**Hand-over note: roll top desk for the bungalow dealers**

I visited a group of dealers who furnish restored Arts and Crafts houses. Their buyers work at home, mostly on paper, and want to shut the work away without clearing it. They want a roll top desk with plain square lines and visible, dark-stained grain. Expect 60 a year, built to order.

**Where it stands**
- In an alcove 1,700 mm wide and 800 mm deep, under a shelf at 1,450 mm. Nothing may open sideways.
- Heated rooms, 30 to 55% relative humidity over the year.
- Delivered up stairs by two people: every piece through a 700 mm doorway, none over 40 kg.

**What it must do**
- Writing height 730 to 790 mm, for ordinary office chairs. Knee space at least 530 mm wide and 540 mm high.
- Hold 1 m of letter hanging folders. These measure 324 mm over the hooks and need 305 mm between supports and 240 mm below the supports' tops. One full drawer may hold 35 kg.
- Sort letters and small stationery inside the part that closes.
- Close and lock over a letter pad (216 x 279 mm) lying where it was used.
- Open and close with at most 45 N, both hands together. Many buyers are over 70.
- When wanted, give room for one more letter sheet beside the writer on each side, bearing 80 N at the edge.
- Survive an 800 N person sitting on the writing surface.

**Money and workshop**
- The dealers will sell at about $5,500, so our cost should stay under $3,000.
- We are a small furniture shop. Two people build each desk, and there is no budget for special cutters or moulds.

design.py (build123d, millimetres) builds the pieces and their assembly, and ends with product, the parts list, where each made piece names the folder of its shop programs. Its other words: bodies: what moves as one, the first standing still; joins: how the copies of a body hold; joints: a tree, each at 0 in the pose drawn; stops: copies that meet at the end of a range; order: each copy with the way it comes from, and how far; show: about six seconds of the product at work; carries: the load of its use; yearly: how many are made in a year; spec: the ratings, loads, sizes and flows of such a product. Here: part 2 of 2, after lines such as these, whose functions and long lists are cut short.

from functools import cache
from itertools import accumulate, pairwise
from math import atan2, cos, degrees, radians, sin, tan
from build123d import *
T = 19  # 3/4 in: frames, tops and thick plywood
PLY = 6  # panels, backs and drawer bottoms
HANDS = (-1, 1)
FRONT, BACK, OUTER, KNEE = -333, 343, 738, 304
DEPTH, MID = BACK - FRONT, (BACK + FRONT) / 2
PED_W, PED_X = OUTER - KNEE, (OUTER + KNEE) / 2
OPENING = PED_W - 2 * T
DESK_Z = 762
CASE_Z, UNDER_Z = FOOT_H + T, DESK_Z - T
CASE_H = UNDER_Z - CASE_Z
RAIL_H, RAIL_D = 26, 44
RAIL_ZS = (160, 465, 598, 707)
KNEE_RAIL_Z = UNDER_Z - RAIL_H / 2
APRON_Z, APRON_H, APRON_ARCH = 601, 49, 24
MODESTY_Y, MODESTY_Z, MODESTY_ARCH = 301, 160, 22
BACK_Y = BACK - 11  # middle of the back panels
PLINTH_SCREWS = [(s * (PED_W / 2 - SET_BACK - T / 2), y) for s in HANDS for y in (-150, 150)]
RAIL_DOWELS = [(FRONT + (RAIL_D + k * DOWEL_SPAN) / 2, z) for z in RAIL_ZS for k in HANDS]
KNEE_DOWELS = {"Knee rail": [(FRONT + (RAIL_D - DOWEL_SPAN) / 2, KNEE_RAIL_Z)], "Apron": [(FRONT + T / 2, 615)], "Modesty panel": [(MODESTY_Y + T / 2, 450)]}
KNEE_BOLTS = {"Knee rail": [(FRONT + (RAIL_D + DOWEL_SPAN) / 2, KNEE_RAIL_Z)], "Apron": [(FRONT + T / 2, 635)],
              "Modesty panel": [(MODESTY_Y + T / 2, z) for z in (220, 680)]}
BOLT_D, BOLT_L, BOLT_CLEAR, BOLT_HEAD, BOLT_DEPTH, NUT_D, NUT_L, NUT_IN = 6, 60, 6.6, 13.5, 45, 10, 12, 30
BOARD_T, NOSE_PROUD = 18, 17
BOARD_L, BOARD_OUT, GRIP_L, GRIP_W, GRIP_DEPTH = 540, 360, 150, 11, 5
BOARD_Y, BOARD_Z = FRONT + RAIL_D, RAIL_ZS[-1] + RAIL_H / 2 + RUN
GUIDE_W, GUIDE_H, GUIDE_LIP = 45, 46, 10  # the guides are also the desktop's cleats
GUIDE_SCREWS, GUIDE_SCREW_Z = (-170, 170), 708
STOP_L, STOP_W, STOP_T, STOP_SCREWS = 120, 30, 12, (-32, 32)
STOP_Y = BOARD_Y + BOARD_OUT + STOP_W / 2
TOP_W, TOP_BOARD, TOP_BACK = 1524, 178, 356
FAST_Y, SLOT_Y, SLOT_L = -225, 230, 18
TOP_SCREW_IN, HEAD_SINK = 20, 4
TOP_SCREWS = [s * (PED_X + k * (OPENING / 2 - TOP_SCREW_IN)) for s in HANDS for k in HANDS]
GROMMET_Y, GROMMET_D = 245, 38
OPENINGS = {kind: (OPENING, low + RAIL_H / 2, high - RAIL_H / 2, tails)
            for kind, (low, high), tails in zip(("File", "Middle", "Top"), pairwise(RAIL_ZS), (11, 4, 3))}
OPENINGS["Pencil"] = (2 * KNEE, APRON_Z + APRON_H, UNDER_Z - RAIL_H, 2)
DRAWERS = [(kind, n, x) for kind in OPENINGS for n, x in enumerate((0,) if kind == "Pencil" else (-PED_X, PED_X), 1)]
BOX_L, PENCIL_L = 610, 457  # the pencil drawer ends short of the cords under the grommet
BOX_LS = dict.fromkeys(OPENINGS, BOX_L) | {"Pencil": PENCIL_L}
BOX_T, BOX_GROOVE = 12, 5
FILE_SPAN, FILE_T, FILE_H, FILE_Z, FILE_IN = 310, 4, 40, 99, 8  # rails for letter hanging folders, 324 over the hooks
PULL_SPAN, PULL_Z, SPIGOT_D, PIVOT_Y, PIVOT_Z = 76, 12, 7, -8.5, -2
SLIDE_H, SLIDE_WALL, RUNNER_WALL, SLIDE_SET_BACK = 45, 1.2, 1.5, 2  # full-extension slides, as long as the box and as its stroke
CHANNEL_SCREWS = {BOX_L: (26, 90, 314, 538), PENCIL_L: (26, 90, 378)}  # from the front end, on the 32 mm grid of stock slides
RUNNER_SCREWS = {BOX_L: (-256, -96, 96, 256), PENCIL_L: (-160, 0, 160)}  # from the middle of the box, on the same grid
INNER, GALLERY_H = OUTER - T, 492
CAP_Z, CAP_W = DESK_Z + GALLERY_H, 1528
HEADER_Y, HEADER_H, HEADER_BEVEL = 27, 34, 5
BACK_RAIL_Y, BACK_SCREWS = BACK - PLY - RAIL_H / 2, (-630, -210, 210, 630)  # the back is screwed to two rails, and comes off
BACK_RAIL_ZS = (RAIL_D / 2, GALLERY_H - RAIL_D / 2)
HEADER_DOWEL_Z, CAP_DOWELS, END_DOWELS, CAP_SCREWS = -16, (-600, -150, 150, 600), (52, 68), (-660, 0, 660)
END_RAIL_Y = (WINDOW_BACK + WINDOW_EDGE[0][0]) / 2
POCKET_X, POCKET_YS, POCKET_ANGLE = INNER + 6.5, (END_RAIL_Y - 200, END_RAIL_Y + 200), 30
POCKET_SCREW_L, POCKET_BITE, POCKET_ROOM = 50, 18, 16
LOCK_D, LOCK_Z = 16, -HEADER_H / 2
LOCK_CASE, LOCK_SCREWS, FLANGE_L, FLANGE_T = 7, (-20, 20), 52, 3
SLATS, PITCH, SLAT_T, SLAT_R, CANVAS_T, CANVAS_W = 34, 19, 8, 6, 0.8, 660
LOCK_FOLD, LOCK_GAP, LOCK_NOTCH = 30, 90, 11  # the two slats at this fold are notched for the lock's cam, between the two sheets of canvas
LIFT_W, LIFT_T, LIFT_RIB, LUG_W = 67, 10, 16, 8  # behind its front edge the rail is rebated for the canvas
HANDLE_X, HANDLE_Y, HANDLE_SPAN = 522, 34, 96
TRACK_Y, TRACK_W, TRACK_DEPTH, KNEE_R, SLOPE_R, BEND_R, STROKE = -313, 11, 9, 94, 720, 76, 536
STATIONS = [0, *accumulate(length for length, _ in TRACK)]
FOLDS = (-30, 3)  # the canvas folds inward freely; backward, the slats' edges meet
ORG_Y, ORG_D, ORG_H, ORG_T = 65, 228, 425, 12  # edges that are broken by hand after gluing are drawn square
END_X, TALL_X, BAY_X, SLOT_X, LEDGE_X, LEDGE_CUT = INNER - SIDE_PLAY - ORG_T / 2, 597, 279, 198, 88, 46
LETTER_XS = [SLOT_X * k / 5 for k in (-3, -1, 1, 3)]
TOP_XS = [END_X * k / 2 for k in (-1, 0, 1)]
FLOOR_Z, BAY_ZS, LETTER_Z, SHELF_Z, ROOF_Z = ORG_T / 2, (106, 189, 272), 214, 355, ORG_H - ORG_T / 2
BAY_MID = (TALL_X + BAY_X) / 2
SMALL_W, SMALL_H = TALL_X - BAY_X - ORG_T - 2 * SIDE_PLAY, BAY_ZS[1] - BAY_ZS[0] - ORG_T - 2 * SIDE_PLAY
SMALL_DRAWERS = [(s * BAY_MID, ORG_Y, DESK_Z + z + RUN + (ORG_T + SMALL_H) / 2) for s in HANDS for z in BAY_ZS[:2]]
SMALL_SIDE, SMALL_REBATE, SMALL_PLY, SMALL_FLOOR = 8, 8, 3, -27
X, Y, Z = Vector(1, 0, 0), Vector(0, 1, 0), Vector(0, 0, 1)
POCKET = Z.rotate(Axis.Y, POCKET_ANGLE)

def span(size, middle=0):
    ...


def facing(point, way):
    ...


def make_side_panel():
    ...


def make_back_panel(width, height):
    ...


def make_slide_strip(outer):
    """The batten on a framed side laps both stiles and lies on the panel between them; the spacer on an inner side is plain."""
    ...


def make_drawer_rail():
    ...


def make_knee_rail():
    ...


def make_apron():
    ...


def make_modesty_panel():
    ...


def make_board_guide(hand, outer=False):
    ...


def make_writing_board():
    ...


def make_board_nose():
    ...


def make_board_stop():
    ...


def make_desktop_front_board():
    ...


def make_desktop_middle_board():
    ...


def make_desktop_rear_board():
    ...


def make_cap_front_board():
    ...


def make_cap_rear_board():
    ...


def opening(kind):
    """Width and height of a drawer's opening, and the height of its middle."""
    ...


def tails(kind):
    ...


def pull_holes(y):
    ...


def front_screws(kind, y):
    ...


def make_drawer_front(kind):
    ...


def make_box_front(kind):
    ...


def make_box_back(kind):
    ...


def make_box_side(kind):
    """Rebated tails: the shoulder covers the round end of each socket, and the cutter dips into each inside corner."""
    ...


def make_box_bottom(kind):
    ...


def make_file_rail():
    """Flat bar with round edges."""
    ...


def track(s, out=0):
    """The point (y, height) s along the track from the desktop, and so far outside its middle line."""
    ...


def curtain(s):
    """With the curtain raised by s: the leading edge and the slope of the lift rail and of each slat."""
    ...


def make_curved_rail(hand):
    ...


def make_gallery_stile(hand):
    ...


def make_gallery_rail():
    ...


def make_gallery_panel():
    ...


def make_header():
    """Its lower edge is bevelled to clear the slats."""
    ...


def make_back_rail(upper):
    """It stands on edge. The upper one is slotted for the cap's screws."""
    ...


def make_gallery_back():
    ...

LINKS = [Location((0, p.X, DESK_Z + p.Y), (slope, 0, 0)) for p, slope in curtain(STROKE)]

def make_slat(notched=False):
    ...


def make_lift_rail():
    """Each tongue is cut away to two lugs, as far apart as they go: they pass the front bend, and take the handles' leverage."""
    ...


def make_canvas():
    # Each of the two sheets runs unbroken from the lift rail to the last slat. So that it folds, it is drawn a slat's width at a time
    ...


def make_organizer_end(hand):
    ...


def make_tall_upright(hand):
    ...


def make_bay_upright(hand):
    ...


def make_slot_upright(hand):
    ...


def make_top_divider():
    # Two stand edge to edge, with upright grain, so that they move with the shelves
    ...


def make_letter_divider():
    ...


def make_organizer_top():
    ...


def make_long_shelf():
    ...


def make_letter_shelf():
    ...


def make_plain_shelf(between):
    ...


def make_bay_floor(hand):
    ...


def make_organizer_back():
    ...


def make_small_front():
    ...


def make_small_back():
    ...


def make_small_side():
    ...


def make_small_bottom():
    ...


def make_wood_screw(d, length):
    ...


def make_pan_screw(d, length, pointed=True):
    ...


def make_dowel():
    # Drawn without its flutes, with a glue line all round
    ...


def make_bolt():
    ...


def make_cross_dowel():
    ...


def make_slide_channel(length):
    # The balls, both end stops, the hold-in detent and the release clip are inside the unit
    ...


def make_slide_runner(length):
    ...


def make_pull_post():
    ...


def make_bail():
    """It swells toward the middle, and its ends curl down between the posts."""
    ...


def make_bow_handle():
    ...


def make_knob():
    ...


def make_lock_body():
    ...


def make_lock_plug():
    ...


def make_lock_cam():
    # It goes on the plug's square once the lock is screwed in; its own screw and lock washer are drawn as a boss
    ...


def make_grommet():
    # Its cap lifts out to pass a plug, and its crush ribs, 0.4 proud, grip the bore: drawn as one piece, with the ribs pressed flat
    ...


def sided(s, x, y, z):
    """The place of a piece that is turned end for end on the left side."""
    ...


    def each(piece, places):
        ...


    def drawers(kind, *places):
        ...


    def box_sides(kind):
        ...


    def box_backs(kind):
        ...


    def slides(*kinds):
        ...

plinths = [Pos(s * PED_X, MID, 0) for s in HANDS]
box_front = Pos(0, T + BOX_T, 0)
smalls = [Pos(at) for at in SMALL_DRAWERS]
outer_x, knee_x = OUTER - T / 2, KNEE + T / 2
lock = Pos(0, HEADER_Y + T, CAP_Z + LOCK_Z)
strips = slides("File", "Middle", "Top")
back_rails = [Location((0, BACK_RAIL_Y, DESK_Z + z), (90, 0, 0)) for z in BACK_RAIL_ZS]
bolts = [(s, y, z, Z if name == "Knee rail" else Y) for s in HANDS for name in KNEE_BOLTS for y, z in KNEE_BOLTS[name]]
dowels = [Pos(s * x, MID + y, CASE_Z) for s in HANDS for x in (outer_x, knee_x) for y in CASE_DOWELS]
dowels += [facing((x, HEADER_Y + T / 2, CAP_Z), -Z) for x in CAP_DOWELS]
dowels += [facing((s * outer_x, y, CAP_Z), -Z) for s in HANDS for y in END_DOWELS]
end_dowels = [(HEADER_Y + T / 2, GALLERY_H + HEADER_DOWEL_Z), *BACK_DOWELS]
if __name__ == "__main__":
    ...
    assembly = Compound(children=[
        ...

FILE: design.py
        *each(make_side_panel(), [sided(s, outer_x, MID, CASE_Z + CASE_H / 2) for s in HANDS]),  # Side panel
        *each(make_back_panel(OPENING, CASE_H), [Pos(s * PED_X, BACK_Y, CASE_Z) for s in HANDS]),  # Pedestal back

        *each(make_slide_strip(outer=True), [p for p in strips if abs(p.position.X) > PED_X]),  # Slide batten
        *each(make_slide_strip(outer=False), [p for p in strips if abs(p.position.X) < PED_X]),  # Slide spacer
        *each(make_drawer_rail(), [Pos(s * PED_X, FRONT + RAIL_D / 2, z) for s in HANDS for z in RAIL_ZS]),  # Drawer rail
        Pos(0, FRONT + RAIL_D / 2, KNEE_RAIL_Z) * make_knee_rail(),  # Knee rail-1
        Pos(0, FRONT + T / 2, APRON_Z) * make_apron(),  # Apron-1
        Pos(0, MODESTY_Y + T / 2, MODESTY_Z) * make_modesty_panel(),  # Modesty panel-1
        Pos(KNEE + T, 0, UNDER_Z) * make_board_guide(-1),  # Left board guide-1
        Pos(-KNEE - T, 0, UNDER_Z) * make_board_guide(1),  # Right board guide-1
        Pos(-INNER, 0, UNDER_Z) * make_board_guide(-1, outer=True),  # Left outer guide-1
        Pos(INNER, 0, UNDER_Z) * make_board_guide(1, outer=True),  # Right outer guide-1
        *each(make_writing_board(), [Pos(s * PED_X, BOARD_Y, BOARD_Z) for s in HANDS]),  # Writing board
        *each(make_board_nose(), [Pos(s * PED_X, BOARD_Y, BOARD_Z) for s in HANDS]),  # Board nose
        *each(make_board_stop(), [Pos(s * PED_X, STOP_Y, BOARD_Z) for s in HANDS]),  # Board stop
        Pos(0, 0, UNDER_Z) * make_desktop_front_board(),  # Desktop front board-1
        *each(make_desktop_middle_board(), [Pos(0, y, UNDER_Z) for y in (0, TOP_BOARD)]),  # Desktop middle board
        Pos(0, 0, UNDER_Z) * make_desktop_rear_board(),  # Desktop rear board-1
        Pos(0, GROMMET_Y, DESK_Z) * make_grommet(),  # Grommet-1

        *each(make_drawer_front("File"), drawers("File", Pos())),  # File front
        *each(make_box_front("File"), drawers("File", box_front)),  # File box front
        *each(make_box_back("File"), box_backs("File")),  # File box back
        *each(make_box_side("File"), box_sides("File")),  # File box side
        *each(make_drawer_front("Middle"), drawers("Middle", Pos())),  # Middle front
        *each(make_box_front("Middle"), drawers("Middle", box_front)),  # Middle box front
        *each(make_box_back("Middle"), box_backs("Middle")),  # Middle box back
        *each(make_box_side("Middle"), box_sides("Middle")),  # Middle box side
        *each(make_drawer_front("Top"), drawers("Top", Pos())),  # Top front
        *each(make_box_front("Top"), drawers("Top", box_front)),  # Top box front
        *each(make_box_back("Top"), box_backs("Top")),  # Top box back
        *each(make_box_side("Top"), box_sides("Top")),  # Top box side
        *each(make_drawer_front("Pencil"), drawers("Pencil", Pos())),  # Pencil front
        *each(make_box_front("Pencil"), drawers("Pencil", box_front)),  # Pencil box front
        *each(make_box_back("Pencil"), box_backs("Pencil")),  # Pencil box back
        *each(make_box_side("Pencil"), box_sides("Pencil")),  # Pencil box side
        *each(make_box_bottom("Top"), [p for k in ("File", "Middle", "Top") for p in drawers(k, Pos(0, T + BOX_L / 2, tails(k)[0]))]),  # Box bottom
        *each(make_box_bottom("Pencil"), drawers("Pencil", Pos(0, T + PENCIL_L / 2, tails("Pencil")[0]))),  # Pencil box bottom
        *each(make_file_rail(), drawers("File", *[Pos(x, T + BOX_L / 2, FILE_Z) for x in span(FILE_SPAN)])),  # File rail
        *each(make_slide_channel(BOX_L), slides("File", "Middle", "Top")),  # Long slide channel
        *each(make_slide_runner(BOX_L), slides("File", "Middle", "Top")),  # Long slide runner
        *each(make_slide_channel(PENCIL_L), slides("Pencil")),  # Short slide channel
        *each(make_slide_runner(PENCIL_L), slides("Pencil")),  # Short slide runner
        *each(make_pull_post(), [p for k in OPENINGS for p in drawers(k, *map(Pos, pull_holes(0)))]),  # Pull post
        *each(make_bail(), [p for k in OPENINGS for p in drawers(k, Pos(0, PIVOT_Y, PULL_Z + PIVOT_Z))]),  # Bail

        Pos(-INNER, 0, DESK_Z) * make_curved_rail(-1),  # Left curved rail-1
        Pos(INNER, 0, DESK_Z) * make_curved_rail(1),  # Right curved rail-1
        Pos(-INNER, 0, DESK_Z) * make_gallery_stile(-1),  # Left gallery stile-1
        Pos(INNER, 0, DESK_Z) * make_gallery_stile(1),  # Right gallery stile-1
        *each(make_gallery_rail(), [sided(s, outer_x, END_RAIL_Y, DESK_Z) for s in HANDS]),  # Gallery rail
        *each(make_gallery_panel(), [Pos(s * outer_x - T / 2, 0, DESK_Z) for s in HANDS]),  # Gallery panel
        Pos(0, BACK - PLY / 2, DESK_Z) * make_gallery_back(),  # Gallery back-1
        Pos(0, HEADER_Y, CAP_Z) * make_header(),  # Header-1
        back_rails[0] * make_back_rail(upper=False),  # Lower back rail-1
        back_rails[1] * make_back_rail(upper=True),  # Back rail-1
        Pos(0, 0, CAP_Z) * make_cap_front_board(),  # Cap front board-1
        Pos(0, 0, CAP_Z) * make_cap_rear_board(),  # Cap rear board-1
        lock * make_lock_body(),  # Lock body-1
        lock * make_lock_plug(),  # Lock plug-1
        lock * make_lock_cam(),  # Lock cam-1
        LINKS[0] * make_lift_rail(),  # Lift rail-1
        *each(make_slat(), LINKS[1:LOCK_FOLD - 1] + LINKS[LOCK_FOLD + 1:]),  # Slat
        *each(make_slat(notched=True), [LINKS[LOCK_FOLD - 1] * sided(-1, 0, PITCH, 0), LINKS[LOCK_FOLD]]),  # Lock slat
        *each(make_canvas(), [p * Pos(x, 0, 0) for x in span(CANVAS_W + LOCK_GAP) for p in (LINKS[0] * Pos(0, LIFT_W - PITCH, 0), *LINKS[1:])]),  # Canvas
        *each(make_bow_handle(), [LINKS[0] * Pos(s * HANDLE_X, HANDLE_Y, LIFT_T) for s in HANDS]),  # Bow handle

        Pos(-END_X, ORG_Y, DESK_Z) * make_organizer_end(-1),  # Left organizer end-1
        Pos(END_X, ORG_Y, DESK_Z) * make_organizer_end(1),  # Right organizer end-1
        Pos(-TALL_X, ORG_Y, DESK_Z) * make_tall_upright(-1),  # Left tall upright-1
        Pos(TALL_X, ORG_Y, DESK_Z) * make_tall_upright(1),  # Right tall upright-1
        Pos(-BAY_X, ORG_Y, DESK_Z) * make_bay_upright(-1),  # Left bay upright-1
        Pos(BAY_X, ORG_Y, DESK_Z) * make_bay_upright(1),  # Right bay upright-1
        Pos(-SLOT_X, ORG_Y, DESK_Z) * make_slot_upright(-1),  # Left slot upright-1

        Pos(SLOT_X, ORG_Y, DESK_Z) * make_slot_upright(1),  # Right slot upright-1
        *each(make_top_divider(), [Location((x, ORG_Y + y, DESK_Z), (0, 0, a)) for y, a in ((0, 0), (ORG_D, 180)) for x in TOP_XS]),  # Top divider
        *each(make_letter_divider(), [Pos(x, ORG_Y, DESK_Z) for x in LETTER_XS]),  # Letter divider
        Pos(0, ORG_Y, DESK_Z + ROOF_Z) * make_organizer_top(),  # Organizer top-1
        Pos(0, ORG_Y, DESK_Z + SHELF_Z) * make_long_shelf(),  # Long shelf-1
        Pos(0, ORG_Y, DESK_Z + LETTER_Z) * make_letter_shelf(),  # Letter shelf-1
        *each(make_plain_shelf(TALL_X - BAY_X), [Pos(s * BAY_MID, ORG_Y, DESK_Z + z) for s in HANDS for z in BAY_ZS[1:]]),  # Bay shelf
        *each(make_plain_shelf(END_X - TALL_X), [Pos(s * (END_X + TALL_X) / 2, ORG_Y, DESK_Z + FLOOR_Z) for s in HANDS]),  # Slot floor
        Pos(0, ORG_Y, DESK_Z + BAY_ZS[0]) * make_bay_floor(-1),  # Left bay floor-1
        Pos(0, ORG_Y, DESK_Z + BAY_ZS[0]) * make_bay_floor(1),  # Right bay floor-1
        Pos(0, ORG_Y + ORG_D, DESK_Z) * make_organizer_back(),  # Organizer back-1

        *each(make_small_front(), smalls),  # Small front
        *each(make_small_back(), [p * sided(-1, 0, ORG_D, 0) for p in smalls]),  # Small back
        *each(make_small_side(), [p * sided(s, SMALL_W / 2, ORG_D / 2, 0) for p in smalls for s in HANDS]),  # Small side
        *each(make_small_bottom(), [p * Pos(0, ORG_D / 2, SMALL_FLOOR) for p in smalls]),  # Small bottom
        *each(make_knob(), [p * facing((0, 0, 0), -Y) for p in smalls]),  # Knob

        *each(make_dowel(), dowels),  # Dowel
        *each(make_dowel(), [facing((s * x, y, z), X * s * way) for s in HANDS for x, way in ((INNER, -1), (KNEE + T, 1)) for y, z in RAIL_DOWELS]),  # Rail dowel
        *each(make_dowel(), [facing((s * KNEE, y, z), X * -s) for s in HANDS for (y, z), in KNEE_DOWELS.values()]),  # Knee dowel
        *each(make_dowel(), [facing((s * INNER, y, DESK_Z + z), X * -s) for s in HANDS for y, z in end_dowels]),  # Gallery dowel
        *each(make_cross_dowel(), [Plane((s * (KNEE - NUT_IN), y, z), X, way).location for s, y, z, way in bolts]),  # Cross dowel
        *each(make_bolt(), [facing((s * (KNEE + T), y, z), X * s) for s, y, z, _ in bolts]),  # Knee bolt
        *each(make_wood_screw(4, 40), [p * Pos(x, y, CASE_Z) for p in plinths for x, y in PLINTH_SCREWS]),  # Plinth screw
        *each(make_wood_screw(4, 60), [p * facing((s * (OPENING / 2 - GUIDE_W), y, GUIDE_SCREW_Z), X * -s) for p in plinths for s in HANDS for y in GUIDE_SCREWS]),  # Guide screw
        *each(make_wood_screw(4, 25), [facing((s * PED_X + x, STOP_Y, BOARD_Z - STOP_T), -Z) for s in HANDS for x in STOP_SCREWS]),  # Stop screw
        *each(make_wood_screw(4, 25), [p for k in OPENINGS for p in drawers(k, *[facing(q, Y) for q in front_screws(k, T + BOX_T)])]),  # Front screw
        *each(make_pan_screw(4.2, 32), [facing((x, y, UNDER_Z - T), -Z) for x in TOP_SCREWS for y in (FAST_Y, SLOT_Y)]),  # Desktop screw
        *each(make_pan_screw(4.2, 32), [facing((x, BACK_RAIL_Y, CAP_Z - T), -Z) for x in CAP_SCREWS]),  # Back rail screw
        *each(make_pan_screw(4.2, POCKET_SCREW_L), [sided(s, POCKET_X, y, DESK_Z) * facing(POCKET * (POCKET_BITE - POCKET_SCREW_L), -POCKET) for s in HANDS for y in POCKET_YS]),  # Gallery screw
        *each(make_wood_screw(4, 25), [facing((x, BACK, DESK_Z + z), Y) for x in BACK_SCREWS for z in BACK_RAIL_ZS]),  # Back screw
        *each(make_pan_screw(3.5, 38), [facing((s * TALL_X, SLOT_Y, UNDER_Z + HEAD_SINK), -Z) for s in HANDS]),  # Organizer screw
        *each(make_pan_screw(3.5, 16), [p * facing((-SLIDE_WALL, y, 0), -X) for k in OPENINGS for p in slides(k) for y in CHANNEL_SCREWS[BOX_LS[k]]]),  # Channel screw
        *each(make_pan_screw(3.5, 9.5), [p * facing((RUNNER_WALL, y, 0), X) for k in OPENINGS for p in box_sides(k) for y in RUNNER_SCREWS[BOX_LS[k]]]),  # Runner screw
        *each(make_pan_screw(3.5, 16), [lock * facing((x, FLANGE_T, 0), Y) for x in LOCK_SCREWS]),  # Lock screw
        *each(make_pan_screw(4, 30, False), [p for k in OPENINGS for p in drawers(k, *[facing(q, Y) for q in pull_holes(T + BOX_T)])]),  # Pull screw
        *each(make_pan_screw(4, 16, False), [LINKS[0] * facing((x, HANDLE_Y, 0), -Z) for s in HANDS for x in span(HANDLE_SPAN, s * HANDLE_X)]),  # Handle screw
        *each(make_pan_screw(4, 20, False), [p * facing((0, ORG_T, 0), Y) for p in smalls]),  # Knob screw
    ])


# ---- How the pieces are joined, move and go together

def copies(name, count=1, lot=0):
    """The names of the copies in this lot of so many."""
    return [f"{name}-{count * lot + k + 1}" for k in range(count)]


def glue(these, those):
    return [[a, b, "glue"] for a in these for b in those]


def put(names, way=Z, travel=80):
    return {"put": names, "from": way, "travel": travel}


def group(name, way, travel, *steps):
    """Built aside, then put in its place."""
    return [{"group": name, "steps": list(steps)}, put(["@" + name], way, travel)]


def slide(name, at, out, **more):
    return {"name": name, "type": "slide", "on": "desk", "moves": name, "at": at, "axis": -Y, "range": [0, out], **more}


bodies, joins, joints, stops = {"desk": []}, [], [], []
pedestals, gallery_ends, bays, fittings = [], [], [], []
DESKTOP = ["Desktop front board-1", *copies("Desktop middle board", 2), "Desktop rear board-1"]
SIDED = ("front stile", "rear stile", "knee stile", "curved rail", "gallery stile", "organizer end", "tall upright", "bay upright", "slot upright", "bay floor")

# Each side has a pedestal with a writing board, a gallery end and a bay of the organizer.
for k, (s, side) in enumerate(zip(HANDS, ("Left", "Right"))):
    front, rear, knee, curved, post, end, tall, bay, slot, floor, inner = ([f"{side} {name}-1"] for name in (*SIDED, "inner side"))
    bottom, upper, lower, panel, back, board, nose, stop, sill, infill, slot_floor = (copies(name, 1, k) for name in (
        "Pedestal bottom", "Upper side rail", "Lower side rail", "Side panel", "Pedestal back", "Writing board", "Board nose", "Board stop",
        "Gallery rail", "Gallery panel", "Slot floor"))
    rights, lefts, rails, shelves = copies("Right foot board", 4, k), copies("Left foot board", 4, k), copies("Drawer rail", 4, k), copies("Bay shelf", 2, k)
    base_rails = [f"{size} base rail-{2 * k + n}" for n in (1, 2) for size in ("Short", "Long")]
    guides = [f"{side} outer guide-1", "Left board guide-1" if s > 0 else "Right board guide-1"]
    battens, spacers = copies("Slide batten", 6)[k::2], copies("Slide spacer", 6)[k::2]
    outer_dowels, inner_dowels, end_dowels = copies("Rail dowel", 8, 2 * k), copies("Rail dowel", 8, 2 * k + 1), copies("Gallery dowel", 5, k)
    for n in range(4):
        joins += glue([rights[n]], [lefts[n], base_rails[n]]) + glue([lefts[n]], [base_rails[n - 1]])
    joins += glue(bottom, base_rails + copies("Short ledge", 2, k) + copies("Long ledge", 2, k) + copies("Dowel", 4, k) + lower + inner + rails[:1])
    joins += glue(lower, copies("Dowel", 2, 2 * k)) + glue(inner, copies("Dowel", 2, 2 * k + 1) + knee + back)
    joins += glue(upper + lower + panel, front + rear) + glue(panel, upper + lower) + glue(back, rear)
    joins += glue(rails + outer_dowels, front) + glue(rails + inner_dowels, knee) + glue(battens, front + rear + panel) + glue(spacers, knee + inner)
    joins += [[dowel, rails[n // 2], "glue"] for lot in (outer_dowels, inner_dowels) for n, dowel in enumerate(lot)]
    joins += [[dowel, f"{name}-1", "glue"] for dowel, name in zip(copies("Knee dowel", 3, k), KNEE_DOWELS)] + glue(board, nose)
    joins += glue(sill, curved + post + infill) + glue(post, curved + infill) + glue(copies("Dowel", 2, 6 + k), curved + ["Cap front board-1"])
    joins += glue(end_dowels[:1], curved + ["Header-1"]) + glue(end_dowels[1:3], post + ["Lower back rail-1"]) + glue(end_dowels[3:], post + ["Back rail-1"])
    joins += glue(end, slot_floor + ["Long shelf-1", "Organizer top-1"]) + glue(tall, slot_floor + shelves)
    joins += glue(["Organizer back-1"], end + tall + bay + slot + floor + shelves + slot_floor)
    joins += glue(tall + bay + slot, floor + ["Long shelf-1"]) + glue(bay, shelves) + glue(slot, ["Letter shelf-1"])
    pedestals.append(group(
        f"{side} pedestal", X * s, 80,
        put(rights), put(lefts, Z, 150), put(base_rails, Z, 150), put(bottom), put(copies("Plinth screw", 4, k)),
        put(copies("Short ledge", 2, k)), put(copies("Long ledge", 2, k)), put(copies("Dowel", 4, k)),
        *group(f"{side} case", Z, 80,
               put(front), put(upper + lower, Y), put(panel, Y, 600), put(rear, Y), *[put(names, X * -s) for names in (battens, outer_dowels, rails + back, inner_dowels)],
               *group(f"{side} knee side", X * -s, 80, put(knee), put(inner, Y), put(spacers, X * s))),
        put(guides), put(copies("Guide screw", 2, 2 * k), X), put(copies("Guide screw", 2, 2 * k + 1), -X)))
    gallery_ends.append(group(f"{side} end", X * s, 80, put(curved), put(infill, Y, 600), put(sill, -Z), put(post, Y), put(end_dowels, X * -s)))
    bays += [*group(f"{side} bay", -Z, 80, put(floor), put(slot + bay), *[put(names, X * s) for names in (shelves, tall, slot_floor)]), put(end, X * s)]
    name = f"{side.lower()} board"
    bodies[name] = board + nose + stop + copies("Stop screw", 2, k)
    joints.append(slide(name, (s * PED_X, BOARD_Y, BOARD_Z), BOARD_OUT))
    stops += [{"joint": name, "at": 0, "between": nose + guides[:1]}, {"joint": name, "at": BOARD_OUT, "between": stop + rails[-1:]}]
    fittings += [*group(name, -Y, 650, put(board), put(nose, -Y)), *[{"put": names, "path": [Z * -45, Y * -450]} for names in (stop, copies("Stop screw", 2, k))]]

# The large drawers run on slides, which stop them both ways and hold them shut. With the release clips pressed they come right out
channels, runners = (copies(f"Long slide {part}", 12) + copies(f"Short slide {part}", 2) for part in ("channel", "runner"))


def slide_screws(part, n):
    """Those of the nth slide's channel or runner."""
    first = 4 * n - max(n - 12, 0)
    return copies(f"{part} screw", first + (4 if n < 12 else 3))[first:]


for k, s in enumerate(HANDS):
    fittings += [put(channels[k::2], -Y, 650), put([c for n in range(k, len(channels), 2) for c in slide_screws("Channel", n)], X * -s, 30)]

for k, (kind, n, x) in enumerate(DRAWERS):
    name, z = f"{kind.lower()} drawer {n}", opening(kind)[2]
    steps = [put([f"{kind} box front-{n}"]),
             put(["Pencil box bottom-1" if kind == "Pencil" else f"Box bottom-{k + 1}"] + copies("File rail", 2 * (kind == "File"), k), Y),
             put([f"{kind} box back-{n}"], Y)]
    for i, s in enumerate(HANDS):
        steps += [put([f"{kind} box side-{2 * n - 1 + i}"], X * s), put([runners[2 * k + i]], X * s), put(slide_screws("Runner", 2 * k + i), X * s)]
    steps += [put([f"{kind} front-{n}"], -Y), put(copies("Front screw", 2, k), Y)]
    posts, screws = copies("Pull post", 2, k), copies("Pull screw", 2, k)
    bodies[name] = [c for step in steps for c in step["put"]] + posts + screws
    bodies[f"{name} bail"] = copies("Bail", 1, k)
    joins += glue(copies(f"{kind} box side", 2, n - 1), [f"{kind} box front-{n}", f"{kind} box back-{n}"])
    joints += [slide(name, (x, FRONT, z), BOX_LS[kind], holds_by=[channels[2 * k], runners[2 * k]]),
               {"name": f"{name} bail", "type": "hinge", "on": name, "moves": f"{name} bail", "at": (x, FRONT + PIVOT_Y, z + PULL_Z + PIVOT_Z), "axis": -X, "slack": True}]
    fittings += group(name, -Y, 660, *steps, put(posts + copies("Bail", 1, k), -Y), put(screws, Y))

# The small drawers run on their shelves, stop against the organizer's back and pull right out.
for k, at in enumerate(SMALL_DRAWERS):
    name, sides = f"small drawer {k + 1}", copies("Small side", 2, k)
    front, back, bottom, knob, screw = (copies(piece, 1, k) for piece in ("Small front", "Small back", "Small bottom", "Knob", "Knob screw"))
    bodies[name] = front + back + bottom + sides + knob + screw
    joins += glue(front + back, sides + bottom)
    joints.append(slide(name, at, ORG_D, comes_out=True))
    fittings += group(name, -Y, 250, put(front), put(knob, -Y), put(screw, Y), put(bottom, Y), put(back, Y), put(sides[:1], -X), put(sides[1:], X))

joins += [[a, b, "glue"] for a, b in (*pairwise(DESKTOP), *zip(copies("Top divider", 3), copies("Top divider", 3, 1)))]
joins += [["Grommet-1", DESKTOP[-1], "press"]]  # held by its ribs, not by the sleeve's size
joins += glue(["Cap front board-1"], ["Cap rear board-1", "Header-1"]) + glue(copies("Dowel", 4, 2), ["Cap front board-1", "Header-1"])
joins += glue(copies("Top divider", 6) + ["Organizer back-1"], ["Long shelf-1", "Organizer top-1"])
joins += glue(copies("Letter divider", 4), ["Long shelf-1", "Letter shelf-1"]) + glue(["Organizer back-1"], ["Letter shelf-1"])

# There is no spring. In waxed tracks two hands lift the 6 kg curtain with about 55 N, and draw it shut with about 45 N. Above half stroke
# the slats at the rear balance it, and near the top they hold it open on the tracks' ends. Below, it is lowered by hand onto the desktop.
LEADER = 4
links, sheets = ["Lift rail-1", *copies("Slat", SLATS - 2)], [copies("Canvas", SLATS + 1, k) for k in (0, 1)]
links[LOCK_FOLD - 1:LOCK_FOLD - 1] = copies("Lock slat", 2)
for n, (wood, *cloth) in enumerate(zip(links, *sheets)):
    bodies[f"link {n}"] = [wood, *cloth]
    joins += glue([wood], cloth)
bodies["link 0"] += copies("Bow handle", 2) + copies("Handle screw", 4)


def folds(s):
    return [b - a for (_, a), (_, b) in pairwise(curtain(s))]


def tambour(s):
    """The curtain's joints when it is raised by s."""
    turns = [now - drawn for (_, now), (_, drawn) in zip(curtain(s), curtain(STROKE))]
    lead = [curtain(v)[LEADER][0] - track(STATIONS[2], -SLOPE_R) for v in (s, STROKE)]
    turns[LEADER] = lead[0].get_angle(lead[1])
    return {"tambour": turns[LEADER], **{f"fold {n}": b - a for n, (a, b) in enumerate(pairwise(turns), 1)}}


hub = track(STATIONS[2], -SLOPE_R)
joints.append({"name": "tambour", "type": "hinge", "on": "desk", "moves": f"link {LEADER}", "at": (0, hub.X, DESK_Z + hub.Y), "axis": X,
               "range": [0, tambour(0)["tambour"]], "limp": True})
for n in [*range(LEADER, 0, -1), *range(LEADER + 1, SLATS + 1)]:
    on, moves, axis = (n - 1, n, X) if n > LEADER else (n, n - 1, -X)
    joints.append({"name": f"fold {n}", "type": "hinge", "on": f"link {on}", "moves": f"link {moves}", "at": LINKS[n].position, "axis": axis,
                   "range": [limit - folds(STROKE)[n - 1] for limit in FOLDS], "limp": True, "flexes": sheets[0][n]})

# With the curtain shut, a quarter turn of the key puts the cam through its slot, with room for the curtain to swell by 9 mm and to shrink by 6
bodies["lock"] = ["Lock plug-1", "Lock cam-1"]
joints.append({"name": "lock", "type": "hinge", "on": "desk", "moves": "lock", "at": (0, HEADER_Y, CAP_Z + LOCK_Z), "axis": Y, "range": [0, 90],
               "after": tambour(0), "holds_by": ["Lock body-1", "Lock plug-1"]})  # the tumblers hold it once the key, which isn't drawn, is out

nuts = copies("Cross dowel", 8)
rolling = [{"move": tambour(STROKE * k / 60), "seconds": 0.03, "steady": True} for k in range(61)]
pulled = {"top drawer 1": 300, "file drawer 2": 500, "pencil drawer 1": 280, "right board": BOARD_OUT, "small drawer 3": 140}
lifted = {f"{name} bail": 60 for name in pulled if f"{name} bail" in bodies}

FILE_BOX = ("File box front", "File box back", "File box side")  # birch plywood keeps its height all year; it is as pale as maple
MADE = {
    "oak": [*[f"{side} {name}" for name in (*SIDED, "foot board", "board guide", "outer guide") for side in ("Left", "Right")], *[f"{kind} front" for kind in OPENINGS],
            "Short base rail", "Long base rail", "Short ledge", "Long ledge", "Upper side rail", "Lower side rail", "Drawer rail", "Knee rail", "Apron",
            "Board nose", "Board stop", "Desktop front board", "Desktop middle board", "Desktop rear board", "Cap front board", "Cap rear board",
            "Slide batten", "Slide spacer", "Gallery rail", "Header", "Back rail", "Lower back rail", "Lift rail", "Slat", "Lock slat", "Top divider",
            "Letter divider", "Organizer top", "Long shelf", "Letter shelf", "Bay shelf", "Slot floor", "Small front"],
    "maple": ["Small back", "Small side", *[f"{kind} box {name}" for kind in OPENINGS if kind != "File" for name in ("front", "back", "side")]],
    "plywood": ["Pedestal bottom", "Left inner side", "Right inner side", "Side panel", "Pedestal back", "Modesty panel", "Writing board",
                "Box bottom", "Pencil box bottom", "Gallery panel", "Gallery back", "Organizer back", "Small bottom", *FILE_BOX],
}
STAIN = "#a4601d stained oak"
UNSTAINED = (*MADE["maple"], "Left board guide", "Right board guide", "Left outer guide", "Right outer guide", "Board stop",
             "Slide batten", "Slide spacer", "Back rail", "Lower back rail")
CAST = {"material": "zinc", "finish": "#3b3733 paint"}
PLATED = {"material": "steel DC01", "finish": "zinc steel"}
PULL = {"bought": "bail pull, 76 centres, M4", **CAST}
LOCK = {"bought": "cylinder cam lock 16, screwed from behind", **CAST}


def m4(*ends):
    return [{"male": False, "d": 4, "pitch": 0.7, "from": a, "to": b} for a, b in ends]


product = {
    "name": "Oak roll top desk",
    "yearly": 60,
    "pieces": {
        **{name: {"folder": name.lower().replace(" ", "_"), "material": wood, "finish": "maple" if name in FILE_BOX else wood if name in UNSTAINED else STAIN}
           for wood, names in MADE.items() for name in names},
        "Canvas": {"bought": f"cotton duck 12 oz, two sheets {CANVAS_W} x {(SLATS + 1) * PITCH}", "material": "fabric", "finish": "fabric"},
        "File rail": {"folder": "file_rail", "material": "aluminium 6063-T6", "finish": "aluminium"},
        **{f"{size} slide {part}": {"bought": f"full-extension ball-bearing drawer slide {length} x {SLIDE_H}, 45 kg, with hold-in detent", **PLATED}
           for size, length in (("Long", BOX_L), ("Short", PENCIL_L)) for part in ("channel", "runner")},
        "Lock body": LOCK, "Lock plug": LOCK, "Lock cam": LOCK, "Bail": PULL,
        "Pull post": {**PULL, "threads": m4(((0, 10, 0), (0, -1, 0)))},
        "Bow handle": {"bought": "bow handle, 96 centres, M4", **CAST, "threads": m4(*[((x, 0, 0), (x, 0, 7.5)) for x in span(HANDLE_SPAN)])},
        "Knob": {"bought": "cabinet knob 28, M4", **CAST, "threads": m4(((0, 0, 0), (0, 0, 10)))},
        "Grommet": {"bought": "desk cord grommet 38", "material": "ABS", "finish": "black plastic"},
        **dict.fromkeys(("Dowel", "Rail dowel", "Knee dowel", "Gallery dowel"), {"bought": "fluted beech dowel 8 x 30", "material": "beech", "finish": "beech"}),
        "Cross dowel": {"bought": "cross dowel M6, 10 x 12", "material": "free-cutting steel 11SMnPb30", "finish": "zinc steel",
                        "threads": [{"male": False, "d": BOLT_D, "pitch": 1, "from": (-NUT_D / 2, 0, 0), "to": (NUT_D / 2, 0, 0)}]},
        "Knee bolt": {"bought": f"ISO10642 M{BOLT_D}x{BOLT_L}"},
        **{f"{name} screw": {"bought": size} for name, size in {
            "Plinth": "WOOD 4x40", "Guide": "WOOD 4x60", "Stop": "WOOD 4x25", "Front": "WOOD 4x25", "Desktop": "TAPPING 4.2x32",
            "Back rail": "TAPPING 4.2x32", "Gallery": "TAPPING 4.2x50", "Back": "WOOD 4x25", "Organizer": "TAPPING 3.5x38", "Channel": "TAPPING 3.5x16",
            "Runner": "TAPPING 3.5x9.5", "Lock": "TAPPING 3.5x16", "Pull": "ISO7045 M4x30", "Handle": "ISO7045 M4x16", "Knob": "ISO7045 M4x20"}.items()},
    },
    "bodies": bodies,
    "joins": joins,
    "joints": joints,
    "stops": stops,

    "order": [
        *pedestals[0],
        *group("knee", X, 80, put([f"{name}-1" for name in KNEE_BOLTS]), put(copies("Knee dowel", 3), -X), put(copies("Knee dowel", 3, 1), X),
               put(nuts[::4]), put(nuts[1:4] + nuts[5:], Y, 30)),
        put(copies("Knee bolt", 4), -X), *pedestals[1], put(copies("Knee bolt", 4, 1), X),
        # Desktop and cap are sanded flush and finished after their boards are glued
        *group("desktop", Z, 80, *[put([board], Y) for board in DESKTOP], put(["Grommet-1"])), put(copies("Desktop screw", 8), -Z),
        *group("organizer", Z, 80, put(["Long shelf-1"]), put(copies("Top divider", 3)), put(copies("Top divider", 3, 1)), put(["Organizer top-1"]),
               *bays, put(["Letter shelf-1"], Y, 250), put(copies("Letter divider", 4), Y, 250), put(["Organizer back-1"], Y)),
        put(copies("Organizer screw", 2), -Z, 100),
        *group("gallery", Z, 500, *gallery_ends[0],
               *group("header", X, 80, put(["Header-1"]), put(["Lock body-1", "Lock plug-1"], Y), put(copies("Lock screw", 2), Y), put(["Lock cam-1"], Y)),
               put(["Back rail-1", "Lower back rail-1"], X),
               # The canvas is pressed on flat, and the finished curtain is fed in at the foot of the tracks once the gallery is glued up
               *group("curtain", X, 1500, *[put([name], X, 1500) for name in links + sheets[0] + sheets[1]],
                      put(copies("Bow handle", 2), LINKS[0].z_axis.direction), put(copies("Handle screw", 4), -LINKS[0].z_axis.direction)),
               *gallery_ends[1], put(copies("Dowel", 8, 1)),
               *group("cap", Z, 80, put(["Cap front board-1"]), put(["Cap rear board-1"], Y)), put(copies("Back rail screw", 3), -Z)),
        put(copies("Gallery screw", 2), (POCKET.X, 0, -POCKET.Z), 100), put(copies("Gallery screw", 2, 1), -POCKET, 100),
        put(["Gallery back-1"], Y), put(copies("Back screw", 8), Y), *fittings,
    ],
    "show": [{"move": lifted, "seconds": 0.3}, {"move": pulled, "seconds": 1}, {"move": dict.fromkeys(pulled | lifted, 0), "seconds": 0.9},
             *rolling[-2::-1], {"move": {"lock": 90}, "seconds": 0.4}, {"move": {"lock": 0}, "seconds": 0.3}, *rolling[1:]],
    "carries": [{"on": DESKTOP[:3], "newtons": 900}, {"on": copies("File rail", 2), "newtons": 445}],
    "spec": {"size": [1524, 711, 1270], "loads": [{"on": "Board nose-2", "newtons": 100, "way": -Z, "at": (PED_X, FRONT - NOSE_PROUD / 2, BOARD_Z + BOARD_T)}]},
}
